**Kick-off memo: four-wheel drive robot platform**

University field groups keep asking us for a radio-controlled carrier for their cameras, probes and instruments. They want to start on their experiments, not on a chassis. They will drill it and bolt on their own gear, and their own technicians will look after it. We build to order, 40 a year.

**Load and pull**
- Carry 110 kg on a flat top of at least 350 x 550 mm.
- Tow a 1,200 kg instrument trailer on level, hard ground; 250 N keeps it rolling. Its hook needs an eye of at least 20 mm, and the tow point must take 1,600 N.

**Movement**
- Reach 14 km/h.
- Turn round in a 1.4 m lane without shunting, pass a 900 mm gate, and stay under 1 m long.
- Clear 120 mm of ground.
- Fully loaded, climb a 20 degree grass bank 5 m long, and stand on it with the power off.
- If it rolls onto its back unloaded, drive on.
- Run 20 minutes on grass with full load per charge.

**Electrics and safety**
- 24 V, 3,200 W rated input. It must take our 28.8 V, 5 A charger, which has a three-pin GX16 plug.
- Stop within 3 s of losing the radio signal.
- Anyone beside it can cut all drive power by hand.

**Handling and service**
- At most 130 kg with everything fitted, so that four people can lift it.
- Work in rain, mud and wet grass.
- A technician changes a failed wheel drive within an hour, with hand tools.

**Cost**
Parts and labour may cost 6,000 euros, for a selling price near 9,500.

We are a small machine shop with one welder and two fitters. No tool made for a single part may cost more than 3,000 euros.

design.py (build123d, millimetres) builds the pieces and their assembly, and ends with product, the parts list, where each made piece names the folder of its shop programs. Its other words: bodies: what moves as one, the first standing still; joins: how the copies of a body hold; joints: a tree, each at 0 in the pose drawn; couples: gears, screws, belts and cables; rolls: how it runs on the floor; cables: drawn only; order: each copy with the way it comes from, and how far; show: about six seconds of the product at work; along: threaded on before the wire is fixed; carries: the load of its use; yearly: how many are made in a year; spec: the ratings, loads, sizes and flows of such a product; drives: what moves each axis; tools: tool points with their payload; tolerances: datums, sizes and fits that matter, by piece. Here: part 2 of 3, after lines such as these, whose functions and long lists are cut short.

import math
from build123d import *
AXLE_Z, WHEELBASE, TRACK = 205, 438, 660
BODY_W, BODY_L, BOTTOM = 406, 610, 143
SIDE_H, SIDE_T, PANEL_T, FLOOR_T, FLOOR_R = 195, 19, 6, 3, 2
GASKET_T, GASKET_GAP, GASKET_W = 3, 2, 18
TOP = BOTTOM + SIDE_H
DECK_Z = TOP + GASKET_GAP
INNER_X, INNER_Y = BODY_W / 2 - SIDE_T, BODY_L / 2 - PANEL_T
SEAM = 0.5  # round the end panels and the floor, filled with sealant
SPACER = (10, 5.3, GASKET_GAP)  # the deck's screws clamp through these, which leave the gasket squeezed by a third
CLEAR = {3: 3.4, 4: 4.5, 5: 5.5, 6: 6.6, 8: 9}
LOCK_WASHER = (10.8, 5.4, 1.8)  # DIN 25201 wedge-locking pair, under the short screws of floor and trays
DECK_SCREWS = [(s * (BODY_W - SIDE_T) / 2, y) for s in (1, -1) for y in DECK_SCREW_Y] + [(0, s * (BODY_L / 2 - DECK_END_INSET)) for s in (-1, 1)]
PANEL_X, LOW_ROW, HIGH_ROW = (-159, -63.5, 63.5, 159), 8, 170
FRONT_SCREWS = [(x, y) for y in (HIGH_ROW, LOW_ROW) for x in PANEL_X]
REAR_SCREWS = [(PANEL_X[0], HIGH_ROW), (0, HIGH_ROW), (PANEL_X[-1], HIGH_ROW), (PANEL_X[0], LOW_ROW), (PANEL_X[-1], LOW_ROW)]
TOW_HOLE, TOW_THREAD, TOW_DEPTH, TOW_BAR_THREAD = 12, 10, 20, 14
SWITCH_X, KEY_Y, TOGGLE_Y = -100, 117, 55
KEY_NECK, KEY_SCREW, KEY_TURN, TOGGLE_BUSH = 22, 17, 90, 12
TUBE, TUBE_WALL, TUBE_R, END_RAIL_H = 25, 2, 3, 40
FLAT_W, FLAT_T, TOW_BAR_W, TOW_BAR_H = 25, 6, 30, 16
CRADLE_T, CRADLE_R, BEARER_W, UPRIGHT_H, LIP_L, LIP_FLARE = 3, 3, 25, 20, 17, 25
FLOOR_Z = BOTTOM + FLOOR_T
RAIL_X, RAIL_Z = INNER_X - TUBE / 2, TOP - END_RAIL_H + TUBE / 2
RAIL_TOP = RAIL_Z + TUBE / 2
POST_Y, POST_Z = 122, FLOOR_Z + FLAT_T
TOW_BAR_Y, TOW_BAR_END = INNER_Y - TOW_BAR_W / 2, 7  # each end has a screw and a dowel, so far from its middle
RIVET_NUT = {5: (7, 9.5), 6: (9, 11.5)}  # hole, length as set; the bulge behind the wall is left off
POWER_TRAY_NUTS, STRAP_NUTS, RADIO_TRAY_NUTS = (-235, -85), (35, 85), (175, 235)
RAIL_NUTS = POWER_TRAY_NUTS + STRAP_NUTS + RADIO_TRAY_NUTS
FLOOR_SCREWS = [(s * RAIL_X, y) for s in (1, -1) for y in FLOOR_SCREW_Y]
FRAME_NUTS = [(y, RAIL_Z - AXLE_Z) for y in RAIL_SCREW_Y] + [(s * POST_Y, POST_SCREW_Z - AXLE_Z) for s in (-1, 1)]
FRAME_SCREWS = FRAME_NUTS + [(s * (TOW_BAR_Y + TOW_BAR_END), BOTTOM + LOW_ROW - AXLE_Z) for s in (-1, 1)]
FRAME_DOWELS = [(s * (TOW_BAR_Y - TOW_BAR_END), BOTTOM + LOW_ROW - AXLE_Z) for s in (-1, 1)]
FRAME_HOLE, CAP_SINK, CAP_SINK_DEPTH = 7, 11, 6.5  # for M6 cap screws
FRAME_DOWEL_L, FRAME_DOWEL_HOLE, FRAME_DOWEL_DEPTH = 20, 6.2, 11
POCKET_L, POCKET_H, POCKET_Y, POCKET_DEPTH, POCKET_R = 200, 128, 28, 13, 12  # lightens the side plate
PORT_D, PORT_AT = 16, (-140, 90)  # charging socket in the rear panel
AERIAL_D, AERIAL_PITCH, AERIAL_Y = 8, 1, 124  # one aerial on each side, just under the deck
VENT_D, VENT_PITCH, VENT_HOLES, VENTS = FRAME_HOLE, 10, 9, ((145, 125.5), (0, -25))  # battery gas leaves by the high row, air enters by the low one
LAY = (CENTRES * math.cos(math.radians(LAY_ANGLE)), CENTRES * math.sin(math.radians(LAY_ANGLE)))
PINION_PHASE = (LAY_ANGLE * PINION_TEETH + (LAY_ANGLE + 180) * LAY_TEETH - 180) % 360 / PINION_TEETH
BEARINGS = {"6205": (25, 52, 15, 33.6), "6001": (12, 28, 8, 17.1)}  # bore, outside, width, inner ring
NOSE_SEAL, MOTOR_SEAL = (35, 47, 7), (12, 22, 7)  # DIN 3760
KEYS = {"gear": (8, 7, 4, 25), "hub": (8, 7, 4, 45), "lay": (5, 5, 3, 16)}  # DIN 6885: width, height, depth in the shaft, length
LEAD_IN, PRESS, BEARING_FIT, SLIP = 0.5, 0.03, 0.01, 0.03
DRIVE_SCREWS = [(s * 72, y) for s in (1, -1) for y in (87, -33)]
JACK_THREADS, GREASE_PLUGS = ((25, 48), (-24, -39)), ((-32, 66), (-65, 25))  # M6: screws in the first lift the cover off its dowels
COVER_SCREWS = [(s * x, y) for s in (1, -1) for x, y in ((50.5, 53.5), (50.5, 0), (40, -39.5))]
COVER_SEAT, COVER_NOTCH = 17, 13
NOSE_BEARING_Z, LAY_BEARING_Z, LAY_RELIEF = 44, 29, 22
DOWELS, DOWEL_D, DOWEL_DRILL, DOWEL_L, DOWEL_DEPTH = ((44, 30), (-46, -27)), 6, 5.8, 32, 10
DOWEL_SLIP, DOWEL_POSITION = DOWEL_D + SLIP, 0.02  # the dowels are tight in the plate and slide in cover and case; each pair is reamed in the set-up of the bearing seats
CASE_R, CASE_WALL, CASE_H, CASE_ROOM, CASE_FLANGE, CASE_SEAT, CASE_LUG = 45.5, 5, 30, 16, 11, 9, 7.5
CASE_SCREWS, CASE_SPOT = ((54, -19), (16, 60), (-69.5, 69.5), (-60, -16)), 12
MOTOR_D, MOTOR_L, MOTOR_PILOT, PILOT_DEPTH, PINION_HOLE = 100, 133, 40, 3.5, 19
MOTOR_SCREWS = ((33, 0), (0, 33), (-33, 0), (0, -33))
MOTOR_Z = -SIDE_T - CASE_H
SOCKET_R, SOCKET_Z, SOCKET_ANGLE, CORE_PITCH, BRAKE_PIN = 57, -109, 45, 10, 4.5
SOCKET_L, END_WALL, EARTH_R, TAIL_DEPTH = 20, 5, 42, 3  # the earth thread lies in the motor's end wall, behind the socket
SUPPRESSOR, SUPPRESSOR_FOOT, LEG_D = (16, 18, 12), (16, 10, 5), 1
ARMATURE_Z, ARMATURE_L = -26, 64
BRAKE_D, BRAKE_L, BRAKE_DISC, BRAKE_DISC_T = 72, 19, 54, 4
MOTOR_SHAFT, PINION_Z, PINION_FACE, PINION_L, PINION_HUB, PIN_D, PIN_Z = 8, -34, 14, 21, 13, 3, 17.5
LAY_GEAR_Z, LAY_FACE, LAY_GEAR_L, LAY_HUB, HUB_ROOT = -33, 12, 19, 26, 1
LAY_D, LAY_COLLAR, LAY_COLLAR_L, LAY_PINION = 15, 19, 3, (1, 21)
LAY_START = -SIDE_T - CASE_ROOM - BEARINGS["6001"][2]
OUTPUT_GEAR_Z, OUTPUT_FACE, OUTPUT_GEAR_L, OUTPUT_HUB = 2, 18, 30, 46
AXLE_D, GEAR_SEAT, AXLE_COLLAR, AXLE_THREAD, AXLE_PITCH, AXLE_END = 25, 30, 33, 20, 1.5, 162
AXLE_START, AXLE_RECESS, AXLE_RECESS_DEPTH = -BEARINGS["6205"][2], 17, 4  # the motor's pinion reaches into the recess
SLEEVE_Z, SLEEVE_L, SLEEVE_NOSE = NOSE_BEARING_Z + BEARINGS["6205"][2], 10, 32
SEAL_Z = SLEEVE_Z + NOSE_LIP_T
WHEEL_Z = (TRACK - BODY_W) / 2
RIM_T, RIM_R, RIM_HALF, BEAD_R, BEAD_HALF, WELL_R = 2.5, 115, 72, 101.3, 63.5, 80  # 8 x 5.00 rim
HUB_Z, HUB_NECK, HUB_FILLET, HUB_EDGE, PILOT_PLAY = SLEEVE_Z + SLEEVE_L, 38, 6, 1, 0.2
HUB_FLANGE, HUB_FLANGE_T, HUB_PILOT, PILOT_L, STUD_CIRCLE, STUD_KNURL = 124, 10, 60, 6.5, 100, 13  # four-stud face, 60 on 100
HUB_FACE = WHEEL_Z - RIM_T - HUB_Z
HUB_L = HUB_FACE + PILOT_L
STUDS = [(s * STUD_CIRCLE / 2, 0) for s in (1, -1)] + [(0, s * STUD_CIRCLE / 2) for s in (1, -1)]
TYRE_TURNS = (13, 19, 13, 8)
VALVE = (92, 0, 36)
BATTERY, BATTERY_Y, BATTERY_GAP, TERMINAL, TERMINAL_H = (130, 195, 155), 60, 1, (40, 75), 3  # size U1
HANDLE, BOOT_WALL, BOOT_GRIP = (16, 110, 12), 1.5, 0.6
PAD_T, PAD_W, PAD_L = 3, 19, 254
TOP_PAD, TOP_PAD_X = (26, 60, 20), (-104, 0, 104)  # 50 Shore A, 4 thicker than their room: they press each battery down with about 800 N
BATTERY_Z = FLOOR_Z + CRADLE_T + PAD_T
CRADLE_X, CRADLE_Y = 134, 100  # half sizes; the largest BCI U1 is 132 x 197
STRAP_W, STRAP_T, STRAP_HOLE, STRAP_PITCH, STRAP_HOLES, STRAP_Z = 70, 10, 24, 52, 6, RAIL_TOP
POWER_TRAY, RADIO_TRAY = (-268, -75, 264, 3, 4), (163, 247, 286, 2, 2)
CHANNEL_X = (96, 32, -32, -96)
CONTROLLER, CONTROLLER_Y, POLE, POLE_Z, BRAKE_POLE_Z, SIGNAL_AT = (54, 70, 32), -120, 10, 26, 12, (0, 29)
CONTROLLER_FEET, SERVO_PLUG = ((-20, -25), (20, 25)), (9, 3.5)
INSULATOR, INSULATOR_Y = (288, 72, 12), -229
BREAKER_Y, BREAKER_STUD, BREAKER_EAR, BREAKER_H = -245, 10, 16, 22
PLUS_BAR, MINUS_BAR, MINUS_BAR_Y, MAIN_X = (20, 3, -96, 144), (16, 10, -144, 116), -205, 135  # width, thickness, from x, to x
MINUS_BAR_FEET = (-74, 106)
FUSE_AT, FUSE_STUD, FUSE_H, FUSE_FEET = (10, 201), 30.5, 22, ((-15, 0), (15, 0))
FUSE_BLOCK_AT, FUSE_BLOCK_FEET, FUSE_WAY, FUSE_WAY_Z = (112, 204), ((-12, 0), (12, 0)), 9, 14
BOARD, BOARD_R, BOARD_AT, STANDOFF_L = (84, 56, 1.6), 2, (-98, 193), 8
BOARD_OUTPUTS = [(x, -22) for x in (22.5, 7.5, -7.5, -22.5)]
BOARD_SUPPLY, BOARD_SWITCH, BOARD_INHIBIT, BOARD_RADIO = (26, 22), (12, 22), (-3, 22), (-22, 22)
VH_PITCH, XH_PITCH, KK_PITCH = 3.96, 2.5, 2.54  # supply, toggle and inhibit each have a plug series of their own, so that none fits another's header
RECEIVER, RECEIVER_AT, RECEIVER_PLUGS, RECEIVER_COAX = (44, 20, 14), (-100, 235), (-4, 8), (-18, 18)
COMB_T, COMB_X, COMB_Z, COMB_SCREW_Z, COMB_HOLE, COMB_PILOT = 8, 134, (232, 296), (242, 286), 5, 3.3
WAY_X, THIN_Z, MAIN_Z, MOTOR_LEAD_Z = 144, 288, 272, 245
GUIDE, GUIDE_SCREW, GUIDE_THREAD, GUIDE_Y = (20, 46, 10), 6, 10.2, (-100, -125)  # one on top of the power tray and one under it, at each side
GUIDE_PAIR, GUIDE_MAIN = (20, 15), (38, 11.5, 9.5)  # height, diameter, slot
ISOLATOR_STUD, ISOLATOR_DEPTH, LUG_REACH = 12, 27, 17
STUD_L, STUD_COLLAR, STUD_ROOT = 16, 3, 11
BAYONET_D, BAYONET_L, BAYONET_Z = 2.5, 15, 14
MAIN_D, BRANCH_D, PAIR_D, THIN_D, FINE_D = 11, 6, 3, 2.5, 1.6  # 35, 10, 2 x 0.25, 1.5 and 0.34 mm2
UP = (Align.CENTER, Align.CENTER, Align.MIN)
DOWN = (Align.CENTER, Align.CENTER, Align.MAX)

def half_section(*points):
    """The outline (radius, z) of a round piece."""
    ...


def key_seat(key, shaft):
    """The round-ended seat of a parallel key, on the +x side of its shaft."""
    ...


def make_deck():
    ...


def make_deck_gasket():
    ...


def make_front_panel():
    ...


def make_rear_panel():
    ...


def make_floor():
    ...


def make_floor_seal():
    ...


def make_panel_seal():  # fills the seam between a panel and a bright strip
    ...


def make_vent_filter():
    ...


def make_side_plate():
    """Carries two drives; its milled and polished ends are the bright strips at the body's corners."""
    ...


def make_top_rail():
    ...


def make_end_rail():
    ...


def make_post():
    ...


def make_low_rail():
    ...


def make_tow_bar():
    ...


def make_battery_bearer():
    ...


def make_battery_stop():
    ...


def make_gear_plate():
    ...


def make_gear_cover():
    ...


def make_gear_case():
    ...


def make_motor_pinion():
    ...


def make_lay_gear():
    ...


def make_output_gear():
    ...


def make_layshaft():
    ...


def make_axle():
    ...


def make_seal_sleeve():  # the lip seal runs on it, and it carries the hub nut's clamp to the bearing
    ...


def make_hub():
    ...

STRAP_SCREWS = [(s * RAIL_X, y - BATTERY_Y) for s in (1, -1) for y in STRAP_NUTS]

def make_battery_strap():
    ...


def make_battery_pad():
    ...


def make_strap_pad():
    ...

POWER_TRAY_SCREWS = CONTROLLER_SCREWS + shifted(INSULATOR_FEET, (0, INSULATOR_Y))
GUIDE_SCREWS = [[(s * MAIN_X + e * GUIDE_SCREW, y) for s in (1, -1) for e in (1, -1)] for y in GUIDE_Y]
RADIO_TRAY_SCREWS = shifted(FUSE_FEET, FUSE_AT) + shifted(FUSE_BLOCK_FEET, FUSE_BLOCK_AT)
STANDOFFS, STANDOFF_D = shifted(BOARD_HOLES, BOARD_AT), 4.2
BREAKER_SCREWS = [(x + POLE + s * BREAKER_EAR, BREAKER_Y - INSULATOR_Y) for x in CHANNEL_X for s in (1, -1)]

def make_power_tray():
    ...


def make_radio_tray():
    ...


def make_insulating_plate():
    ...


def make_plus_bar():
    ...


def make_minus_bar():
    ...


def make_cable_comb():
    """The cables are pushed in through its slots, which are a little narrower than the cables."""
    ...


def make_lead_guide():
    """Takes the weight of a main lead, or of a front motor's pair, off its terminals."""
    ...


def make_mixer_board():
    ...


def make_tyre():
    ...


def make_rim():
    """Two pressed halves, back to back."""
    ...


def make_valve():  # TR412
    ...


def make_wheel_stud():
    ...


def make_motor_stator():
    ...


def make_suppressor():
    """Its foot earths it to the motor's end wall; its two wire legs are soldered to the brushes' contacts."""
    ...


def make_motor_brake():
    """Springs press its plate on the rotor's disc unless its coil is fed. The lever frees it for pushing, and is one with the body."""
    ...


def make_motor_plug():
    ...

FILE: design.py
def make_motor_rotor():
    shaft, end, seat = MOTOR_SEAL[0] / 2, MOTOR_SHAFT / 2 - 0.01, PINION_Z - MOTOR_Z
    disc, back = -MOTOR_L - 0.2, ARMATURE_Z - ARMATURE_L
    with BuildPart() as rotor:
        revolve(half_section((0, disc - BRAKE_DISC_T), (BRAKE_DISC / 2, disc - BRAKE_DISC_T), (BRAKE_DISC / 2, disc), (shaft, disc), (shaft, 14.1 - MOTOR_L), (9, 14.1 - MOTOR_L),
                             (9, SOCKET_Z - 8), (18, SOCKET_Z - 8), (18, SOCKET_Z + 8), (30, SOCKET_Z + 10), (32, back), (36, back),
                             (36, ARMATURE_Z), (32, ARMATURE_Z), (29, -19), (9, -19), (9, -16.1), (shaft, -16.1), (shaft, seat - 0.5), (shaft - 0.5, seat), (end, seat),
                             (end, seat + PINION_L - 1), (end - 0.5, seat + PINION_L - 0.5), (0, seat + PINION_L - 0.5)), Axis.Z)
        with Locations((0, 0, ARMATURE_Z)):  # winding slots
            with PolarLocations(35, 12):
                Box(4, 2.5, ARMATURE_L, align=DOWN, mode=Mode.SUBTRACT)
        with Locations(Plane((0, 0, seat + PIN_Z), z_dir=(1, 0, 0))):
            Hole(PIN_D / 2)
    return rotor.part


def make_ring(outside, bore, width, edge=0.0):
    with BuildPart() as ring:
        Cylinder(outside / 2, width, align=UP)
        if edge:
            chamfer(ring.edges().filter_by(GeomType.CIRCLE), edge)
        if bore:
            Hole(bore / 2)
    return ring.part


def make_inner_ring(size):
    bore, outside, width, ring = BEARINGS[size]
    return make_ring(ring, bore, width)


def make_outer_ring(size):
    bore, outside, width, ring = BEARINGS[size]
    return make_ring(outside, ring + 0.1, width, 0.3)


def make_lip_seal(bore, outside, width):
    r, big = bore / 2, outside / 2 + 0.1  # DIN 3760 press allowance
    with BuildPart() as seal:
        revolve(half_section((big, 0), (big, width), (r + 0.6, width), (r + 0.6, 4), (r - 0.15, 2.5), (r + 0.8, 1.5), (r + 2, 1.5), (r + 2, width - 1.5), (big - 1.5, width - 1.5), (big - 1.5, 0)), Axis.Z)
    return seal.part


def make_key(key, shaft):
    with BuildPart() as piece:
        extrude(key_seat(key, shaft), KEYS[key][1])
    return piece.part


# ---- Bought: electrics

def make_battery():
    width, length, height = BATTERY
    with BuildPart() as battery:
        with BuildSketch():
            RectangleRounded(width - 2, length - 2, 4)
        extrude(amount=height - 20)
        with BuildSketch(Plane.XY.offset(height - 20)):
            RectangleRounded(width, length, 5)
        extrude(amount=20)
        with BuildSketch():
            RectangleRounded(width, length, 5)
        extrude(amount=25)
        with Locations(*[(TERMINAL[0], s * TERMINAL[1], height + TERMINAL_H) for s in (1, -1)]):
            Cylinder(8, TERMINAL_H, align=DOWN)
            Hole(6 / 2, 12)
        with Locations((-25, 0, height)):  # valve caps
            with GridLocations(0, 30, 1, 6):
                Hole(8, 1)
        with BuildSketch(Plane.YZ):  # pull-up handle, pushed down
            with Locations((0, height)):
                RectangleRounded(HANDLE[1], 2 * HANDLE[2], 8)
                RectangleRounded(HANDLE[1] - 8, 2 * HANDLE[2] - 8, 4, mode=Mode.SUBTRACT)
        extrude(amount=HANDLE[0] / 2, both=True)
    return battery.part


def make_terminal_boot():  # covers a battery's pole and clips onto the lug's barrel
    width, thickness, barrel, start, end = lug_sizes(MAIN_D)
    room, axis = width / 2 + 1, barrel / 2 + 0.1
    with BuildPart() as boot:
        with BuildSketch(Plane.XY.offset(-TERMINAL_H)):
            Circle(room + BOOT_WALL)
            Rectangle(end + 2, 2 * (room + BOOT_WALL), align=(Align.MIN, Align.CENTER))
        extrude(amount=TERMINAL_H + barrel + 0.5 + BOOT_WALL)
        fillet(boot.edges().group_by(Axis.Z)[-1], BOOT_WALL)
        with BuildSketch(Plane.XY.offset(-TERMINAL_H)):
            Circle(room)
            Rectangle(end - 8, 2 * room, align=(Align.MIN, Align.CENTER))
        extrude(amount=TERMINAL_H + barrel + 0.5, mode=Mode.SUBTRACT)
        with BuildSketch(Plane.YZ):
            with Locations((0, axis)):
                Circle(barrel / 2 - 0.1)
            Polygon((-room, -TERMINAL_H), (room, -TERMINAL_H), (barrel / 2 - BOOT_GRIP, axis - 3), (BOOT_GRIP - barrel / 2, axis - 3), align=None)
        extrude(amount=end + 2, mode=Mode.SUBTRACT)
        with Locations((-room, 0, -TERMINAL_H)):  # notch for a thin lug
            Box(6, 5, 11, align=UP, mode=Mode.SUBTRACT)
    return boot.part


def make_controller():
    width, length, height = CONTROLLER
    with BuildPart() as controller:
        Box(width, length, height, align=UP)
        with Locations(*[(s * (width / 2 - 1), 0, z) for s in (1, -1) for z in (5, 10, 15)]):  # fins
            Box(2, length, 2.5, mode=Mode.SUBTRACT)
        with BuildSketch(Plane.XY.offset(height)):  # fan
            RectangleRounded(44, 44, 4)
            Circle(20, mode=Mode.SUBTRACT)
            Circle(8)
            with PolarLocations(14, 7):
                Rectangle(15, 2, rotation=25)
        extrude(amount=12)
        with Locations(*[Plane((s * POLE, e * length / 2, POLE_Z), z_dir=(0, e, 0)) for s in (1, -1) for e in (1, -1)]):  # cage clamps
            Hole(BRANCH_D / 2 + 0.1, 10)
        with Locations(Plane((0, length / 2, BRAKE_POLE_Z), z_dir=(0, 1, 0))):  # brake output
            Hole(PAIR_D / 2 + 0.1, 10)
        with Locations((*SIGNAL_AT, height)):
            Box(*SERVO_PLUG, 5, align=DOWN, mode=Mode.SUBTRACT)
        with Locations(*[Plane(at, z_dir=(0, 0, -1)) for at in CONTROLLER_FEET]):
            Hole(4 / 2, 10)
    return controller.part


def make_signal_plug():
    with BuildPart() as plug:
        Box(*[size + PRESS for size in SERVO_PLUG], 13, align=UP)
        with Locations((0, 0, 13)):
            Hole(THIN_D / 2 + 0.1, 5)
    return plug.part


def make_breaker():
    with BuildPart() as breaker:
        with BuildSketch():
            SlotCenterToCenter(2 * BREAKER_EAR, 10)
            with GridLocations(2 * BREAKER_EAR, 0, 2, 1):
                Circle(CLEAR[4] / 2, mode=Mode.SUBTRACT)
        extrude(amount=3)
        with BuildSketch():
            RectangleRounded(22, 38, 3)
        extrude(amount=BREAKER_H - 3)
        with GridLocations(0, 2 * BREAKER_STUD, 1, 2):
            Cylinder(6, BREAKER_H, align=UP)
            Cylinder(3, BREAKER_H + 11, align=UP)
        with Locations((7.5, 2)):  # reset button
            Cylinder(2, BREAKER_H - 0.5, align=UP)
    return breaker.part


def make_main_fuse():
    with BuildPart() as fuse:
        with BuildSketch():
            RectangleRounded(88, 30, 4)
        extrude(amount=FUSE_H - 6)
        Box(32, 22, FUSE_H + 5, align=UP)
        Box(2 * FUSE_STUD + 18, 18, FUSE_H - STUD_COLLAR, align=UP)
        with Locations(*[(s * FUSE_STUD, 0, FUSE_H) for s in (1, -1)]):
            Hole(8 / 2, STUD_ROOT)
        with Locations(*[Plane(at, z_dir=(0, 0, -1)) for at in FUSE_FEET]):
            Hole(4 / 2, 10)
    return fuse.part


def make_terminal_stud():  # M8, its knurled root pressed into the fuse holder or the isolator
    root = (8 + PRESS) / 2
    with BuildPart() as stud:
        revolve(half_section((0, -STUD_ROOT), (root, -STUD_ROOT), (root, -STUD_COLLAR), (7.5, -STUD_COLLAR), (7.5, 0), (4, 0), (4, STUD_L - 0.6), (3.4, STUD_L), (0, STUD_L)), Axis.Z)
    return stud.part


def make_fuse_block():
    with BuildPart() as block:
        with BuildSketch():
            RectangleRounded(36, 34, 3)
        extrude(amount=18)
        with GridLocations(2 * FUSE_WAY, 0, 2, 1):
            Box(5, 19, 28, align=UP)
        with Locations(*[Plane((s * FUSE_WAY, e * 17, FUSE_WAY_Z), z_dir=(0, e, 0)) for s in (1, -1) for e in (1, -1)]):
            Hole(THIN_D / 2 + 0.1, 6)
        with Locations(*[Plane(at, z_dir=(0, 0, -1)) for at in FUSE_BLOCK_FEET]):
            Hole(4 / 2, 10)
    return block.part


def make_receiver():
    with BuildPart() as receiver:
        Box(*RECEIVER, align=UP)
        fillet(receiver.edges().filter_by(Axis.Z), 2)
        with Locations(*[(x, 0, RECEIVER[2]) for x in RECEIVER_PLUGS]):
            Box(*SERVO_PLUG, 5, align=DOWN, mode=Mode.SUBTRACT)
        with Locations(*[(x, 0, RECEIVER[2]) for x in RECEIVER_COAX]):
            Hole(THIN_D / 2 + 0.1, 5)
    return receiver.part


def make_isolator():
    """Its flange lies behind the panel at z = 0."""
    neck, back = PANEL_T + 24, STUD_COLLAR - ISOLATOR_DEPTH
    with BuildPart() as isolator:
        revolve(half_section((0, back), (20, back), (22, back + 2), (22, 0), (KEY_NECK / 2, 0), (KEY_NECK / 2, neck - 5),
                             (KEY_NECK / 2 - 1, neck - 5), (KEY_NECK / 2 - 1, neck), (5.6, neck), (5.6, 8), (0, 8)), Axis.Z)
        with Locations(*[Plane((s * ISOLATOR_STUD, 0, -ISOLATOR_DEPTH), z_dir=(0, 0, -1)) for s in (1, -1)]):
            Hole(8 / 2, STUD_ROOT)
        with GridLocations(0, 2 * KEY_SCREW, 1, 2):
            Hole(5 / 2, 12)
        with Locations((0, 0, BAYONET_Z)):  # the key goes in along the slot and is turned a quarter
            Cylinder(BAYONET_L / 2 + 0.3, BAYONET_D + 0.2, mode=Mode.SUBTRACT)
            Box(BAYONET_D + 0.4, BAYONET_L + 0.4, neck, align=UP, mode=Mode.SUBTRACT)
    return isolator.part


def make_isolator_key():
    with BuildPart() as key:
        revolve(half_section((0, 8), (5.5, 8), (5.5, 42), (2, 50), (0, 50)), Axis.Z)
        with BuildSketch(Plane.YZ) as flag:
            Polygon((-5, 40), (5, 40), (5, 66), (-22, 66), (-22, 52), align=None)
            fillet(flag.vertices().filter_by(lambda v: v.Y > 45), 3)
        extrude(amount=2, both=True)
        with Locations(Plane((0, 0, BAYONET_Z), z_dir=(1, 0, 0))):
            Cylinder(BAYONET_D / 2, BAYONET_L)
    return key.part


def make_toggle_switch():
    with BuildPart() as switch:
        Box(16, 28, 14, align=DOWN)
        with GridLocations(0, 18, 1, 2):
            Box(6, 1, 18, align=DOWN)
        Cylinder(TOGGLE_BUSH / 2, PANEL_T + 8, align=UP)
        with Locations(Plane((0, 0, PANEL_T + 6), z_dir=(0, -0.16, 1))):
            Cone(1.8, 2.8, 18, align=UP)
            with Locations((0, 0, 18)):
                Sphere(2.9)
    return switch.part


def make_charging_socket():
    with BuildPart() as socket:
        revolve(half_section((0, -22), (5, -22), (5, -17), (PORT_D / 2, -17), (PORT_D / 2, 0), (10, 0), (10, 2), (9, 2), (9, 11), (8, 12), (0, 12)), Axis.Z)
    return socket.part


def make_aerial():
    with BuildPart() as aerial:
        revolve(half_section((0, -SIDE_T - 2), (3, -SIDE_T - 2), (AERIAL_D / 2, -SIDE_T + 1), (AERIAL_D / 2, 0), (9, 0), (9, 4), (7, 6), (0, 6)), Axis.Z)
    return aerial.part


def lug_sizes(cable):
    """Palm width and thickness, barrel diameter, its start and its end."""
    return {MAIN_D: (16, 3, 13, 12, 32), BRANCH_D: (12, 2, 8, 9, 22), THIN_D: (11, 1, 4, 8, 16)}[cable]


def make_lug(cable, stud):
    width, thickness, barrel, start, end = lug_sizes(cable)
    with BuildPart() as lug:
        with BuildSketch():
            Circle(width / 2)
            Rectangle(start + 2, barrel, align=(Align.MIN, Align.CENTER))
            Circle(stud / 2 + 0.2, mode=Mode.SUBTRACT)
        extrude(amount=thickness)
        with Locations(Plane((end, 0, barrel / 2 + 0.1), z_dir=(1, 0, 0))):
            Cylinder(barrel / 2 - 0.1, end - start, align=DOWN)
            Hole(cable / 2 + 0.1, end - start - 3)
    return lug.part


def make_angle_lug():
    width, thickness, barrel, start, end = lug_sizes(MAIN_D)
    with BuildPart() as lug:
        with BuildSketch():
            SlotArc(Edge.make_line((0, 0), (LUG_REACH, 0)), width)
            Circle(4.2, mode=Mode.SUBTRACT)
        extrude(amount=thickness)
        with Locations((LUG_REACH, 0, 24)):
            Cylinder(barrel / 2, 24, align=DOWN)
            Hole(MAIN_D / 2 + 0.1, 17)
    return lug.part


# ---- Bought: fasteners

def make_tow_eye():
    """A drop-shaped loop, whose legs meet at a right angle on the shank."""
    ring, wire, neck = 17, 4.5, 12
    with BuildPart() as eye:
        with Locations(Plane.XZ * Pos(0, neck + ring * math.sqrt(2)) * Rot(0, 0, -45)):
            Torus(ring, wire, major_angle=270, align=None)
        with Locations(*[Plane((0, 0, neck), z_dir=(s, 0, 1)) for s in (1, -1)]):
            Cylinder(wire, ring, align=UP)
        revolve(half_section((0, -26), (4, -26), (TOW_THREAD / 2, -25), (TOW_THREAD / 2, neck + 1), (4, neck + 4), (0, neck + 4)), Axis.Z)
    return eye.part


def make_screw(kind, d, length):
    tip = [(0, -length), (0.4 * d, -length), (d / 2, 0.1 * d - length)]
    head = {"cap": [(d / 2, 0), (0.75 * d + 0.5, 0), (0.75 * d + 0.5, 0.9 * d), (0.65 * d + 0.5, d), (0, d)],
            "sunk": [(d / 2, -0.62 * d), (1.12 * d, 0), (0, 0)],
            "button": [(d / 2, 0), (BUTTON.get(d, d), 0), (BUTTON.get(d, d), 0.08 * d), (0.8 * d, 0.26 * d), (0.6 * d, 0.44 * d), (0.38 * d, 0.55 * d), (0, 0.55 * d)],
            "pan": [(d / 2, 0), (0.94 * d, 0), (0.94 * d, 0.4 * d), (0.55 * d, 0.8 * d), (0, 0.8 * d)],
            "hex": [(d / 2, 0), (0, 0)]}[kind]
    with BuildPart() as screw:
        revolve(half_section(*tip, *head), Axis.Z)
        with BuildSketch(Plane.XY.offset(head[-1][1])):
            RegularPolygon({"cap": 0.41 * d, "hex": ACROSS_FLATS.get(d, d) / 2}.get(kind, 0.3 * d), 6, major_radius=False)
        if kind == "hex":
            extrude(amount=2 * d / 3)
        else:
            extrude(amount=-0.42 * d, mode=Mode.SUBTRACT)
    return screw.part


BUTTON, ACROSS_FLATS = {4: 3.8, 5: 4.75, 6: 5.25, 8: 7}, {6: 10, 8: 13, 10: 16, 12: 18, 16: 24, 20: 30}


def make_nut(d, height, collar=0):
    flats = ACROSS_FLATS[d] / 2
    with BuildPart() as nut:
        with BuildSketch():
            RegularPolygon(flats, 6, major_radius=False)
        extrude(amount=height)
        revolve(half_section((0, 0), (flats, 0), (1.2 * flats, 0.16 * flats), (1.2 * flats, height - 0.16 * flats), (flats, height), (0, height)), Axis.Z, mode=Mode.INTERSECT)
        if collar:
            with Locations((0, 0, height)):
                Cone(0.94 * flats, 0.8 * flats, collar, align=UP)
        Hole(d / 2)
    return nut.part


def make_rivet_nut(thread):
    hole, length = RIVET_NUT[thread]
    with BuildPart() as nut:
        revolve(half_section((thread / 2, 0), (hole / 2 + 0.5, 0), (hole / 2, -0.5), (hole / 2, -length), (thread / 2, -length)), Axis.Z)
    return nut.part


# ---- Places

def facing(origin, z_dir, x_dir=None):
    return Location(Plane(origin, x_dir=x_dir, z_dir=z_dir))


SIDES = (1, -1)
WHEELS = {"front left": (1, -1), "front right": (-1, -1), "rear right": (-1, 1), "rear left": (1, 1)}
SIDE_PLATES = [facing((s * BODY_W / 2, 0, AXLE_Z), (s, 0, 0), (0, s, 0)) for s in SIDES]
DRIVES = [facing((s * BODY_W / 2, e * WHEELBASE / 2, AXLE_Z), (s, 0, 0), (0, s, 0)) for s, e in WHEELS.values()]
LAYSHAFTS = [drive * Pos(*LAY) for drive in DRIVES]
MOTORS = [drive * Pos(0, 0, MOTOR_Z) * Rot(0, 0, 45 + 45 * s * e) for drive, (s, e) in zip(DRIVES, WHEELS.values())]
MOTOR_PLUGS = [motor * Rot(0, 0, SOCKET_ANGLE) * Pos(SOCKET_R, 0, SOCKET_Z - 10) for motor in MOTORS]
SUPPRESSORS = [motor * Rot(0, 0, SOCKET_ANGLE) * Pos(0, 0, -MOTOR_L) for motor in MOTORS]
TYRES = [facing((s * TRACK / 2, e * WHEELBASE / 2, AXLE_Z), (1, 0, 0), (0, 1, 0)) * Rot(0, 0, turn) for (s, e), turn in zip(WHEELS.values(), TYRE_TURNS)]
FRONT, REAR = (facing((0, e * INNER_Y, BOTTOM), (0, e, 0), (-e, 0, 0)) for e in (-1, 1))
POSTS = [(s, e) for s in SIDES for e in (-1, 1)]
FLIP = Rot(180, 0, 0)
FLOOR_SEATS = [Pos(x, y, BOTTOM) * FLIP for x, y in FLOOR_SCREWS]
TRAY_SEATS = [Pos(s * RAIL_X, y, RAIL_TOP + tray[3]) for tray, nuts in ((POWER_TRAY, POWER_TRAY_NUTS), (RADIO_TRAY, RADIO_TRAY_NUTS)) for y in nuts for s in SIDES]
POWER_TOP, RADIO_TOP = POWER_TRAY[2] + POWER_TRAY[3], RADIO_TRAY[2] + RADIO_TRAY[3]
INSULATOR_TOP = POWER_TOP + INSULATOR[2]
STUD_Z, MINUS_TOP = INSULATOR_TOP + BREAKER_H, INSULATOR_TOP + MINUS_BAR[1]
BOARD_Z = RADIO_TRAY[2] + STANDOFF_L
BATTERY_X, POLE_TOP = BATTERY_GAP + BATTERY[0] / 2, BATTERY_Z + BATTERY[2] + TERMINAL_H
ISOLATOR, TOGGLE = REAR * Pos(SWITCH_X, KEY_Y), REAR * Pos(SWITCH_X, TOGGLE_Y)
CHARGE_PORT, AERIALS = REAR * Pos(*PORT_AT, PANEL_T), [plate * Pos(0, AERIAL_Y) for plate in SIDE_PLATES]
COMBS = [facing((0, POST_Y - TUBE / 2 - COMB_T * (s < 0), 0), (0, -s, 0), (s, 0, 0)) for s in SIDES]
GUIDES = [facing((s * MAIN_X, y + up * GUIDE[2] / 2, z), (0, -up, 0), (1, 0, 0)) for y, z, up in zip(GUIDE_Y, (POWER_TOP, POWER_TRAY[2]), SIDES) for s in SIDES]
# Battery plus, the two ends of the link, battery minus, plus bar, minus bar
HEAVY_LUGS = [Pos(s * (BATTERY_X + TERMINAL[0]), BATTERY_Y + e * TERMINAL[1], POLE_TOP) * Rot(0, 0, turn) for s, e, turn in ((1, 1, 180), (1, -1, 180), (-1, -1, 0), (-1, 1, 215))]
HEAVY_LUGS += [Pos(MAIN_X, BREAKER_Y - BREAKER_STUD, STUD_Z + PLUS_BAR[1]) * Rot(0, 0, 90), Pos(-MAIN_X, MINUS_BAR_Y, MINUS_TOP) * Rot(0, 0, 90)]
# Fuse in, fuse out, isolator in
STUD_LUGS = [Pos(FUSE_AT[0] + s * FUSE_STUD, FUSE_AT[1], RADIO_TOP + FUSE_H) * Rot(0, 0, -90 * s) for s in SIDES]
STUD_LUGS += [ISOLATOR * Pos(ISOLATOR_STUD, 0, -ISOLATOR_DEPTH) * Rot(0, 0, 45) * FLIP]
ANGLE_LUG = ISOLATOR * Pos(-ISOLATOR_STUD, 0, -ISOLATOR_DEPTH) * Rot(0, 0, 135) * FLIP
BRANCH_LUGS = [Pos(x + POLE, BREAKER_Y + BREAKER_STUD, STUD_Z) * Rot(0, 0, 90) for x in CHANNEL_X] + [Pos(x - POLE, MINUS_BAR_Y, MINUS_TOP) * Rot(0, 0, 90) for x in CHANNEL_X]
# Charging plus, board minus, charging minus; then board plus
THIN_LUGS = [HEAVY_LUGS[n] * Pos(0, 0, 3) * Rot(0, 0, 180) for n in (0, 3)] + [BRANCH_LUGS[4] * Pos(0, 0, 2) * Rot(0, 0, -60)]
ISOLATOR_LUG = ANGLE_LUG * Pos(0, 0, 3) * Rot(0, 0, 90)
SIGNAL_PLUGS = [Pos(x + SIGNAL_AT[0], CONTROLLER_Y + SIGNAL_AT[1], POWER_TOP + CONTROLLER[2] - 5) for x in CHANNEL_X]
SIGNAL_PLUGS += [Pos(RECEIVER_AT[0] + x, RECEIVER_AT[1], RADIO_TOP + RECEIVER[2] - 5) for x in RECEIVER_PLUGS]

if __name__ == "__main__":
    side_plate, top_rail, end_rail, post, low_rail, tow_bar = make_side_plate(), make_top_rail(), make_end_rail(), make_post(), make_low_rail(), make_tow_bar()
    bearer, stop, pad, comb, battery = make_battery_bearer(), make_battery_stop(), make_battery_pad(), make_cable_comb(), make_battery()
    gear_plate, cover, case, stator, rotor, brake, plug = make_gear_plate(), make_gear_cover(), make_gear_case(), make_motor_stator(), make_motor_rotor(), make_motor_brake(), make_motor_plug()
    strap_pad, boot, panel_seal, vent_filter, aerial = make_strap_pad(), make_terminal_boot(), make_panel_seal(), make_vent_filter(), make_aerial()
    pinion, lay_gear, layshaft, output_gear, axle, sleeve, hub = make_motor_pinion(), make_lay_gear(), make_layshaft(), make_output_gear(), make_axle(), make_seal_sleeve(), make_hub()
    inner, outer = {size: make_inner_ring(size) for size in BEARINGS}, {size: make_outer_ring(size) for size in BEARINGS}
    nose_seal, motor_seal = make_lip_seal(*NOSE_SEAL), make_lip_seal(*MOTOR_SEAL)
    gear_key, hub_key, lay_key = make_key("gear", GEAR_SEAT), make_key("hub", AXLE_D), make_key("lay", LAY_D)

    dowel, frame_dowel, pin, standoff = make_ring(DOWEL_D, 0, DOWEL_L, 0.6), make_ring(DOWEL_D, 0, FRAME_DOWEL_L, 0.6), make_ring(PIN_D, 1.8, 12), make_ring(STANDOFF_D, 3, STANDOFF_L)
    tyre, rim, valve, stud, wheel_nut = make_tyre(), make_rim(), make_valve(), make_wheel_stud(), make_nut(12, 10.8, 3.6)
    hub_washer, hub_nut, nut_6, nut_8, port_nut = make_ring(37, 21, 3), make_nut(20, 18, 6), make_nut(6, 5.2, 1.8), make_nut(8, 6.8, 2.4), make_nut(16, 8)
    controller, breaker, signal_plug, terminal_stud = make_controller(), make_breaker(), make_signal_plug(), make_terminal_stud()
    heavy_lug, stud_lug, branch_lug, thin_lug = make_lug(MAIN_D, 6), make_lug(MAIN_D, 8), make_lug(BRANCH_D, 6), make_lug(THIN_D, 6)
    rivet_nut_5, rivet_nut_6, spacer, lead_guide = make_rivet_nut(5), make_rivet_nut(6), make_ring(*SPACER), make_lead_guide()
    lock_washer, suppressor = make_ring(*LOCK_WASHER), make_suppressor()
    sunk_5x20, sunk_5x16, button_8x20, button_6x10 = make_screw("sunk", 5, 20), make_screw("sunk", 5, 16), make_screw("button", 8, 20), make_screw("button", 6, 10)
    cap_6x35, cap_6x25, cap_6x20, cap_4x20 = make_screw("cap", 6, 35), make_screw("cap", 6, 25), make_screw("cap", 6, 20), make_screw("cap", 4, 20)
    button_5x25, button_5x16, button_5x12, button_5x10 = (make_screw("button", 5, length) for length in (25, 16, 12, 10))
    button_4x12, button_4x10 = make_screw("button", 4, 12), make_screw("button", 4, 10)
    hex_6x12, hex_6x10, pan_3x6, tapping = make_screw("hex", 6, 12), make_screw("hex", 6, 10), make_screw("pan", 3, 6), make_screw("pan", 4.2, 16)
    assembly = Compound(children=[
        *[Pos(s * RAIL_X, 0, RAIL_Z) * Rot(0, 0, 90 * s) * top_rail for s in SIDES],  # Top rail
        *[Pos(0, e * (INNER_Y - TUBE / 2), TOP - END_RAIL_H / 2) * Rot(0, 0, 90 + 90 * e) * end_rail for e in (-1, 1)],  # End rail
        *[facing((s * RAIL_X, e * POST_Y, POST_Z), (s, 0, 0), (0, 0, 1)) * post for s, e in POSTS],  # Post
        *[Pos(s * RAIL_X, 0, FLOOR_Z + FLAT_T / 2) * Rot(0, 0, 90) * low_rail for s in SIDES],  # Low rail
        *[Pos(0, e * TOW_BAR_Y, BOTTOM + LOW_ROW) * Rot(0, 0, 90 + 90 * e) * tow_bar for e in (-1, 1)],  # Tow bar
        *[Pos(0, BATTERY_Y + e * CRADLE_Y, FLOOR_Z + CRADLE_T) * Rot(0, 0, 90 + 90 * e) * bearer for e in (-1, 1)],  # Battery bearer
        *[Pos(s * CRADLE_X, BATTERY_Y, FLOOR_Z + CRADLE_T) * Rot(0, 0, 90 * s) * stop for s in SIDES],  # Battery stop
        *[Pos(s * RAIL_X, y, RAIL_TOP) * rivet_nut_5 for s in SIDES for y in RAIL_NUTS],  # Rivet nut M5
        *[Pos(x, y, TOP) * rivet_nut_5 for x, y in DECK_SCREWS[-2:]],  # Rivet nut M5
        *[end * Pos(x, y) * rivet_nut_5 for end, row in ((FRONT, FRONT_SCREWS), (REAR, REAR_SCREWS)) for x, y in row if y == HIGH_ROW],  # Rivet nut M5
        *[plate * Pos(x, y, -SIDE_T) * rivet_nut_6 for plate in SIDE_PLATES for x, y in FRAME_NUTS],  # Rivet nut M6
        *[plate * Pos(x, y, -SIDE_T - FRAME_DOWEL_L / 2) * frame_dowel for plate in SIDE_PLATES for x, y in FRAME_DOWELS],  # Frame dowel
        *[plate * side_plate for plate in SIDE_PLATES],  # Side plate
        *[plate * Pos(x, y, -CAP_SINK_DEPTH) * cap_6x25 for plate in SIDE_PLATES for x, y in FRAME_SCREWS],  # Frame screw
        *[plate * Pos(x, y, -depth) * FLIP * vent_filter for plate in SIDE_PLATES for (x, y), depth in zip(VENTS, (SIDE_T, SIDE_T - POCKET_DEPTH))],  # Vent filter
        Pos(0, 0, BOTTOM) * make_floor(),  # Floor-1
        *[place * lock_washer for place in FLOOR_SEATS],  # Lock washer
        *[place * Pos(0, 0, LOCK_WASHER[2]) * button_5x10 for place in FLOOR_SEATS],  # Floor screw
        Pos(0, 0, BOTTOM) * make_floor_seal(),  # Floor seal-1
        FRONT * make_front_panel(),  # Front panel-1
        *[FRONT * Pos(x, y, PANEL_T) * sunk_5x16 for x, y in FRONT_SCREWS],  # Front screw
        REAR * make_rear_panel(),  # Rear panel-1
        *[REAR * Pos(x, y, PANEL_T) * button_5x16 for x, y in REAR_SCREWS],  # Rear screw
        *[end * Pos(s * (INNER_X - SEAM / 2), 0) * panel_seal for end in (FRONT, REAR) for s in SIDES],  # Panel seal
        Pos(0, 0, DECK_Z) * make_deck(),  # Deck-1
        Pos(0, 0, DECK_Z - GASKET_T) * make_deck_gasket(),  # Deck gasket-1
        *[Pos(x, y, TOP) * spacer for x, y in DECK_SCREWS],  # Deck spacer
        *[Pos(x, y, DECK_Z + PANEL_T) * sunk_5x20 for x, y in DECK_SCREWS],  # Deck screw
        REAR * Pos(0, LOW_ROW, PANEL_T + 2) * make_tow_eye(),  # Tow eye-1
        REAR * Pos(0, LOW_ROW, PANEL_T) * make_ring(20, 10.5, 2),  # Tow washer-1
        REAR * Pos(0, LOW_ROW, PANEL_T + 2) * make_nut(10, 8.4),  # Tow nut-1
        *[drive * gear_plate for drive in DRIVES],  # Gear plate
        *[drive * Pos(x, y) * button_8x20 for drive in DRIVES for x, y in DRIVE_SCREWS],  # Drive screw
        *[drive * Pos(x, y) * button_6x10 for drive in DRIVES for x, y in GREASE_PLUGS],  # Grease plug
        *[drive * cover for drive in DRIVES],  # Gear cover
        *[drive * Pos(x, y, COVER_SEAT) * cap_6x35 for drive in DRIVES for x, y in COVER_SCREWS],  # Cover screw
        *[drive * Pos(0, 0, -SIDE_T) * case for drive in DRIVES],  # Gear case
        *[drive * Pos(x, y, -SIDE_T - CASE_SEAT) * FLIP * cap_6x20 for drive in DRIVES for x, y in CASE_SCREWS],  # Case screw
        *[drive * Pos(x, y, -(SIDE_T + DOWEL_L) / 2) * dowel for drive in DRIVES for x, y in DOWELS],  # Dowel
        *[motor * stator for motor in MOTORS],  # Motor stator
        *[drive * Pos(0, 0, MOTOR_Z) * Rot(0, 0, PINION_PHASE) * rotor for drive in DRIVES],  # Motor rotor
        *[motor * Pos(0, 0, -MOTOR_L) * brake for motor in MOTORS],  # Motor brake
        *[drive * Pos(x, y, -SIDE_T - CASE_ROOM - CAP_SINK_DEPTH) * cap_6x20 for drive in DRIVES for x, y in MOTOR_SCREWS],  # Motor screw
        *[drive * Pos(0, 0, MOTOR_Z + PILOT_DEPTH + MOTOR_SEAL[2]) * FLIP * motor_seal for drive in DRIVES],  # Motor seal
        *[place * plug for place in MOTOR_PLUGS],  # Motor plug
        *[place * suppressor for place in SUPPRESSORS],  # Suppressor
        *[place * Pos(EARTH_R, 0, -SUPPRESSOR_FOOT[2]) * FLIP * button_4x10 for place in SUPPRESSORS],  # Suppressor screw
        *[drive * Pos(0, 0, PINION_Z) * Rot(0, 0, PINION_PHASE) * pinion for drive in DRIVES],  # Motor pinion
        *[drive * Rot(0, 0, PINION_PHASE) * Pos(-6, 0, PINION_Z + PIN_Z) * Rot(0, 90, 0) * pin for drive in DRIVES],  # Pinion pin
        *[place * layshaft for place in LAYSHAFTS],  # Layshaft
        *[place * Pos(0, 0, LAY_GEAR_Z) * lay_gear for place in LAYSHAFTS],  # Lay gear
        *[place * lay_key for place in LAYSHAFTS],  # Lay key
        *[place * Pos(0, 0, z) * inner["6001"] for place in LAYSHAFTS for z in (LAY_START, LAY_BEARING_Z)],  # Lay bearing inner ring
        *[place * Pos(0, 0, z) * outer["6001"] for place in LAYSHAFTS for z in (LAY_START, LAY_BEARING_Z)],  # Lay bearing outer ring
        *[drive * axle for drive in DRIVES],  # Axle
        *[drive * Pos(0, 0, OUTPUT_GEAR_Z) * output_gear for drive in DRIVES],  # Output gear
        *[drive * gear_key for drive in DRIVES],  # Gear key
        *[drive * Pos(0, 0, AXLE_START) * inner["6205"] for drive in DRIVES],  # Plate bearing inner ring
        *[drive * Pos(0, 0, AXLE_START) * outer["6205"] for drive in DRIVES],  # Plate bearing outer ring
        *[drive * Pos(0, 0, NOSE_BEARING_Z) * inner["6205"] for drive in DRIVES],  # Nose bearing inner ring
        *[drive * Pos(0, 0, NOSE_BEARING_Z) * outer["6205"] for drive in DRIVES],  # Nose bearing outer ring
        *[drive * Pos(0, 0, SEAL_Z) * nose_seal for drive in DRIVES],  # Nose seal
        *[drive * Pos(0, 0, SLEEVE_Z) * sleeve for drive in DRIVES],  # Seal sleeve
        *[drive * hub_key for drive in DRIVES],  # Hub key
        *[drive * Pos(0, 0, HUB_Z) * hub for drive in DRIVES],  # Hub
        *[drive * Pos(0, 0, HUB_Z + HUB_L) * hub_washer for drive in DRIVES],  # Hub washer
        *[drive * Pos(0, 0, HUB_Z + HUB_L + 3) * hub_nut for drive in DRIVES],  # Hub nut
        *[drive * Pos(x, y, HUB_Z + HUB_FACE - HUB_FLANGE_T) * stud for drive in DRIVES for x, y in STUDS],  # Wheel stud
        *[drive * Pos(x, y, WHEEL_Z + RIM_T) * wheel_nut for drive in DRIVES for x, y in STUDS],  # Wheel nut
        *[drive * Pos(0, 0, WHEEL_Z) * rim for drive in DRIVES],  # Rim
        *[drive * Pos(0, 0, WHEEL_Z) * facing(VALVE, (-1, 0, 1.7)) * valve for drive in DRIVES],  # Valve
        *[place * tyre for place in TYRES],  # Tyre
        *[Pos(0, BATTERY_Y + e * (CRADLE_Y - CRADLE_R - PAD_W / 2), FLOOR_Z + CRADLE_T) * pad for e in (-1, 1)],  # Battery pad
        *[Pos(s * BATTERY_X, BATTERY_Y, BATTERY_Z) * Rot(0, 0, 90 - 90 * s) * battery for s in SIDES],  # Battery
        Pos(0, BATTERY_Y, STRAP_Z) * make_battery_strap(),  # Battery strap-1
        *[Pos(x, BATTERY_Y, STRAP_Z - TOP_PAD[2]) * strap_pad for x in TOP_PAD_X],  # Strap pad
        *[Pos(x, BATTERY_Y + y, STRAP_Z + STRAP_T) * button_5x25 for x, y in STRAP_SCREWS],  # Strap screw
        Pos(0, 0, POWER_TRAY[2]) * make_power_tray(),  # Power tray-1
        Pos(0, 0, RADIO_TRAY[2]) * make_radio_tray(),  # Radio tray-1
        *[place * lock_washer for place in TRAY_SEATS],  # Lock washer
        *[place * Pos(0, 0, LOCK_WASHER[2]) * button_5x12 for place in TRAY_SEATS],  # Tray screw
        *[Pos(x, CONTROLLER_Y, POWER_TOP) * controller for x in CHANNEL_X],  # Motor controller
        Pos(0, INSULATOR_Y, POWER_TOP) * make_insulating_plate(),  # Insulating plate-1
        *[Pos(x, y, POWER_TRAY[2]) * FLIP * button_4x12 for x, y in POWER_TRAY_SCREWS],  # Unit screw
        *[Pos(x, y, RADIO_TRAY[2]) * FLIP * button_4x10 for x, y in RADIO_TRAY_SCREWS],  # Holder screw
        *[Pos(x + POLE, BREAKER_Y, INSULATOR_TOP) * breaker for x in CHANNEL_X],  # Breaker
        *[Pos(x, INSULATOR_Y + y, INSULATOR_TOP + 3) * button_4x12 for x, y in BREAKER_SCREWS],  # Breaker screw
        Pos(0, BREAKER_Y - BREAKER_STUD, STUD_Z) * make_plus_bar(),  # Plus bar-1
        Pos(0, MINUS_BAR_Y, INSULATOR_TOP) * make_minus_bar(),  # Minus bar-1
        *[Pos(x, MINUS_BAR_Y, MINUS_TOP) * cap_4x20 for x in MINUS_BAR_FEET],  # Bar screw
        *[place * heavy_lug for place in HEAVY_LUGS],  # Heavy lug
        *[place * stud_lug for place in STUD_LUGS],  # Stud lug
        ANGLE_LUG * make_angle_lug(),  # Angle lug-1
        *[place * branch_lug for place in BRANCH_LUGS],  # Branch lug
        *[place * thin_lug for place in THIN_LUGS],  # Thin lug
        ISOLATOR_LUG * make_lug(THIN_D, 8),  # Isolator lug-1
        *[place * Pos(0, 0, stack) * hex_6x12 for place, stack in zip(HEAVY_LUGS, (4, 3, 3, 4))],  # Terminal bolt
        *[place * boot for place in HEAVY_LUGS[:4]],  # Terminal boot
        HEAVY_LUGS[4] * Pos(0, 0, -PLUS_BAR[1]) * FLIP * make_screw("hex", 6, 16),  # Plus bolt-1
        HEAVY_LUGS[5] * Pos(0, 0, 3) * hex_6x12,  # Terminal bolt-5
        *[place * Pos(0, 0, stack) * hex_6x10 for place, stack in zip(BRANCH_LUGS[4:], (3, 2, 2, 2))],  # Minus bolt
        *[Pos(x + POLE, BREAKER_Y - BREAKER_STUD, STUD_Z + PLUS_BAR[1]) * nut_6 for x in CHANNEL_X],  # Terminal nut
        *[place * Pos(0, 0, 2) * nut_6 for place in BRANCH_LUGS[:4]],  # Terminal nut
        HEAVY_LUGS[4] * Pos(0, 0, 3) * nut_6,  # Terminal nut-9
        *[place * Pos(0, 0, stack) * nut_8 for place, stack in zip(STUD_LUGS + [ANGLE_LUG], (3, 3, 3, 4))],  # Stud nut
        Pos(*FUSE_AT, RADIO_TOP) * make_main_fuse(),  # Main fuse-1
        *[place * terminal_stud for place in STUD_LUGS[:2]],  # Fuse stud
        Pos(*FUSE_BLOCK_AT, RADIO_TOP) * make_fuse_block(),  # Fuse block-1
        *[Pos(x, y, RADIO_TRAY[2]) * standoff for x, y in STANDOFFS],  # Standoff
        Pos(*BOARD_AT, BOARD_Z) * make_mixer_board(),  # Mixer board-1
        *[Pos(x, y, BOARD_Z + BOARD[2]) * pan_3x6 for x, y in STANDOFFS],  # Board screw
        Pos(*RECEIVER_AT, RADIO_TOP) * make_receiver(),  # Receiver-1
        *[place * signal_plug for place in SIGNAL_PLUGS],  # Signal plug
        ISOLATOR * make_isolator(),  # Isolator-1
        *[place * terminal_stud for place in (STUD_LUGS[2], ANGLE_LUG)],  # Isolator stud
        ISOLATOR * make_isolator_key(),  # Isolator key-1
        *[ISOLATOR * Pos(0, s * KEY_SCREW, PANEL_T) * button_5x16 for s in SIDES],  # Isolator screw
        TOGGLE * make_toggle_switch(),  # Toggle switch-1
        TOGGLE * Pos(0, 0, PANEL_T) * make_nut(12, 6),  # Toggle nut-1
        CHARGE_PORT * make_charging_socket(),  # Charging socket-1
        *[place * aerial for place in AERIALS],  # Aerial
        CHARGE_PORT * Pos(0, 0, -PANEL_T) * FLIP * port_nut,  # Port nut-1
        *[place * comb for place in COMBS],  # Cable comb
        *[facing((s * RAIL_X, POST_Y - TUBE / 2 - COMB_T, z), (0, -1, 0)) * tapping for s in SIDES for z in COMB_SCREW_Z],  # Comb screw
        *[place * lead_guide for place in GUIDES],  # Lead guide
        *[Pos(x, y, POWER_TRAY[2]) * FLIP * button_4x12 for x, y in GUIDE_SCREWS[0]],  # Guide screw
        *[Pos(x, y, POWER_TOP) * button_4x12 for x, y in GUIDE_SCREWS[1]],  # Guide screw
    ])


# ---- Harness

def spot(place, x=0, y=0, z=0):
    return (place * Pos(x, y, z)).position


def lug_axis(place, cable, reach=None):
    """A point on the axis of a lug's barrel; without reach, the crimped end of its cable."""
    width, thickness, barrel, start, end = lug_sizes(cable)
    return spot(place, reach or start + 3, 0, barrel / 2 + 0.1)


def lead(d, colour, *corners):
    """A cable along straight runs, bent at each corner to a little over three diameters."""
    corners = [Vector(c) for c in corners]
    ways = [(b - a).normalized() for a, b in zip(corners, corners[1:])]
    through = [(corners[0], ways[0])]
    for corner, before, after in zip(corners[1:], ways, ways[1:]):
        half, radius = math.radians(before.get_angle(after)) / 2, 3.1 * d
        tangent = radius * math.tan(half)
        through.append((corner - before * tangent, before))
        if half > 0.4:
            through.append((corner + (after - before).normalized() * radius * (1 / math.cos(half) - 1), (before + after).normalized()))
        through.append((corner + after * tangent, after))
    through.append((corners[-1], ways[-1]))
    return {"d": d, "finish": f"{colour} rubber", "through": [["chassis", [round(v, 2) for v in at], [round(v, 3) for v in way]] for at, way in through]}


def power_leads():
    plus, link_a, link_b, minus, plus_bar, minus_bar = (lug_axis(place, MAIN_D) for place in HEAVY_LUGS)
    fuse_in, fuse_out, key_in = (lug_axis(place, MAIN_D) for place in STUD_LUGS)
    key_out, level, held = spot(ANGLE_LUG, LUG_REACH, 0, 7), plus.Z, POWER_TOP + GUIDE_MAIN[0]
    beside = lug_axis(HEAVY_LUGS[3], MAIN_D, 50)  # the minus lead runs beside the battery, clear of the strap
    leads = [lead(MAIN_D, "red", plus, (fuse_in.X, plus.Y, level), fuse_in),
             lead(MAIN_D, "red", fuse_out, (fuse_out.X, key_in.Y, level), key_in + Vector(-1, 0, 1) * (level - key_in.Z), key_in),
             lead(MAIN_D, "red", key_out, (key_out.X, 232, key_out.Z), (WAY_X, 185, MAIN_Z), (WAY_X, 10, MAIN_Z), (MAIN_X, -72, held), (MAIN_X, -135, held), (MAIN_X, -190, plus_bar.Z), plus_bar),
             lead(MAIN_D, "black", link_a, link_b),
             lead(MAIN_D, "black", minus, beside, (beside.X, 62, held + 3), (beside.X, -25, held + 3), (-MAIN_X, -82, held), (-MAIN_X, -118, held), (-MAIN_X, -162, minus_bar.Z), minus_bar)]
    clamp_in, clamp_out, clamp_z = CONTROLLER_Y - CONTROLLER[1] / 2 + 10, CONTROLLER_Y + CONTROLLER[1] / 2 - 10, POWER_TOP + POLE_Z
    for x, breaker_lug, bar_lug, wheel in zip(CHANNEL_X, BRANCH_LUGS[:4], BRANCH_LUGS[4:], (0, 3, 2, 1)):
        leads.append(lead(BRANCH_D, "red", lug_axis(breaker_lug, BRANCH_D), lug_axis(breaker_lug, BRANCH_D, 35), (x + POLE, -170, clamp_z), (x + POLE, clamp_in, clamp_z)))
        leads.append(lead(BRANCH_D, "black", lug_axis(bar_lug, BRANCH_D), (x - POLE, clamp_in, clamp_z)))
        # Yellow joins the pin at the plug's keyed side to the controller's outboard terminal: both motors of a side turn alike, and the right ones are reversed
        side, plug = math.copysign(1, x), MOTOR_PLUGS[wheel]
        rear = plug.position.Y > 0
        lane, rises = (side * WAY_X, (-52, -45)) if rear else (side * MAIN_X, (-59, -66))
        for pin, colour in ((1, "yellow"), (-1, "blue")):
            core, pole = spot(plug, 0, pin * CORE_PITCH / 2, 12), x + pin * side * POLE
            rise, sagged = rises[core.Z > plug.position.Z], core.Z - 1
            across = [(pole, rise, sagged)] if rear else []
            leads.append(lead(BRANCH_D, colour, core, (lane, core.Y, core.Z), (lane, rise, sagged), *across, (pole, rise, clamp_z), (pole, clamp_out, clamp_z)))
        coil, inside, brake_z = spot(plug, BRAKE_PIN, 0, 12), lane - side * 5.5, POWER_TOP + BRAKE_POLE_Z
        if rear:
            way = [(inside, 40, coil.Z), (inside, 0, 258), (inside, -48, 258), (x + side * 30, -48, 258), (x, -70, brake_z)]
        else:
            way = [(inside, -140, MOTOR_LEAD_Z - 1), (inside, -72, MOTOR_LEAD_Z - 1), (x, -72, brake_z)]
        leads.append(lead(PAIR_D, "brown", coil, (inside, coil.Y, coil.Z), *way, (x, clamp_out, brake_z)))
    return leads


def thin_leads():
    def pad(at, aside=0):
        return Vector(BOARD_AT[0] + at[0] + aside, BOARD_AT[1] + at[1], BOARD_Z + BOARD[2])

    def level(point, z):
        return point.X, point.Y, z

    def way(k, y):
        """The k-th of four places in the right comb's upper way."""
        return -WAY_X + 1.5 * (-1) ** k, y, THIN_Z + 1.5 - 3 * (k // 2)

    (block_x, block_y), block_z = FUSE_BLOCK_AT, RADIO_TOP + FUSE_WAY_Z
    board_way, charge_way = block_x - FUSE_WAY, block_x + FUSE_WAY
    supply, ground = pad(BOARD_SUPPLY, -VH_PITCH / 2), pad(BOARD_SUPPLY, VH_PITCH / 2)
    battery_plus, battery_minus, bar_minus = lug_axis(THIN_LUGS[0], THIN_D, 26), lug_axis(THIN_LUGS[1], THIN_D, 43), lug_axis(THIN_LUGS[2], THIN_D, 50)
    charge_plus, charge_minus, charge_inhibit, inhibit = spot(CHARGE_PORT, 2, 0, -22), spot(CHARGE_PORT, -2, 0, -22), spot(CHARGE_PORT, 0, 3, -22), pad(BOARD_INHIBIT, -KK_PITCH / 2)
    key_lead, inboard = lug_axis(ISOLATOR_LUG, THIN_D, 28), Vector(0, 13, 0)
    leads = [lead(THIN_D, "red", lug_axis(ISOLATOR_LUG, THIN_D), key_lead, level(key_lead, block_z), (board_way, 240, block_z), (board_way, block_y + 11, block_z)),
             lead(FINE_D, "red", (board_way, block_y - 11, block_z), (board_way, 176, block_z), (70, 176, 328), (supply.X, 176, 328), level(supply, 328), supply),
             lead(FINE_D, "black", lug_axis(THIN_LUGS[1], THIN_D), battery_minus, level(ground, battery_minus.Z), ground),
             lead(THIN_D, "red", lug_axis(THIN_LUGS[0], THIN_D), battery_plus, battery_plus + Vector(0, 25, 0), (charge_way, 177, block_z), (charge_way, block_y - 11, block_z)),
             lead(THIN_D, "red", (charge_way, block_y + 11, block_z), (charge_way, 236, block_z), (WAY_X - 8, 257, block_z), charge_plus - inboard, charge_plus),
             lead(THIN_D, "black", lug_axis(THIN_LUGS[2], THIN_D), bar_minus, (MAIN_X, -130, POWER_TOP + GUIDE_PAIR[0]), (MAIN_X, -80, POWER_TOP + GUIDE_PAIR[0]),
                  (168, -35, 267), (168, 45, 267), (WAY_X, 90, THIN_Z), (WAY_X, 125, THIN_Z), (WAY_X, 160, block_z), (WAY_X, 257, block_z), charge_minus - inboard, charge_minus),
             lead(FINE_D, "white", inhibit, level(inhibit, 333), (charge_inhibit.X, inhibit.Y, 333), (charge_inhibit.X, 262, 333), charge_inhibit - inboard, charge_inhibit)]
    for s, place, x in zip(SIDES, AERIALS, RECEIVER_COAX[::-1]):
        foot, coax, lane = spot(place, z=-SIDE_T - 2), Vector(RECEIVER_AT[0] + x, RECEIVER_AT[1], RADIO_TOP + RECEIVER[2] - 5), s * (INNER_X - TUBE - 3)
        leads.append(lead(THIN_D, "black", foot, (lane, foot.Y, foot.Z), (lane, 20, 320), (lane, 120, 320), (s * (WAY_X + 3), 150, 320), (s * (WAY_X + 3), coax.Y, 327), level(coax, 327), coax))
    for aside, place in zip((-XH_PITCH, XH_PITCH), SIGNAL_PLUGS[4:]):
        start, end = pad(BOARD_RADIO, aside), spot(place, z=8)
        leads.append(lead(THIN_D, "grey", start, level(start, 322), level(end, 322), end))
    for s in SIDES:
        start, tab = pad(BOARD_SWITCH, s * XH_PITCH / 2), spot(TOGGLE, 3, 9 * s, -16.5)
        leads.append(lead(FINE_D, "orange", start, level(start, 318), (start.X, 262, 318), (start.X, 262, 275), (start.X, tab.Y, 245), (start.X, tab.Y, tab.Z), tab))
    for k, (at, place) in enumerate(zip(BOARD_OUTPUTS, SIGNAL_PLUGS)):
        start, end, high, across = pad(at), spot(place, z=8), 323 - 3 * k, 294 - 3 * k
        x = way(k, 0)[0]
        leads.append(lead(THIN_D, "grey", start, level(start, high), (x, start.Y, high), way(k, 122), way(k, -10), (x, -43, across), (end.X, -43, across),
                          (end.X, -58, across), (end.X, -74, 318), level(end, 318), end))
    return leads


# ---- Product

def copies(name, *numbers):
    return [f"{name}-{n}" for n in numbers]


def batch(name, size, n):
    """The n-th set of size copies."""
    return copies(name, *range(size * (n - 1) + 1, size * n + 1))


def put(names, way=None, travel=0):
    step = {"put": [names] if isinstance(names, str) else names}
    return {**step, "from": list(way), "travel": travel} if way else step


def bearing(name, n):
    return [f"{name} bearing inner ring-{n}", f"{name} bearing outer ring-{n}"]


def made(folder, material, finish, **more):
    return {"folder": folder, "material": material, "finish": finish, **more}


def bought(name, finish, material, grams, *threads, **more):
    return {"bought": name, "finish": finish, "material": material, "grams": grams, **({"threads": list(threads)} if threads else {}), **more}


def thread(male, d, pitch, at, start, end):
    return {"male": male, "d": d, "pitch": pitch, "from": [*at, start], "to": [*at, end]}

def dowelled(joint_face, bearing_seat, d, z):
    """The dowel holes of one piece of a drive, placed from its joint face, a bearing seat and the first of them."""
    return {"datums": [list(joint_face), list(bearing_seat), [*DOWELS[0], z]],
            "features": [{"at": [x, y, z], "d": d, "size": "H7", "position": DOWEL_POSITION, "ra": 0.8} for x, y in DOWELS]}


ABOVE, BELOW, AHEAD, BEHIND = (0, 0, 1), (0, 0, -1), (0, -1, 0), (0, 1, 0)
PLATE_OF = {n: 1 if s > 0 else 2 for n, (s, e) in enumerate(WHEELS.values(), 1)}


def poured(names):
    return {**put(names), "in_place": "poured"}


def washered(screw, n, way):
    """Eight screws on the n-th set of lock washers."""
    return [put(batch("Lock washer", 8, n), way, 10), put(batch(screw, 8, 1), way, 20)]
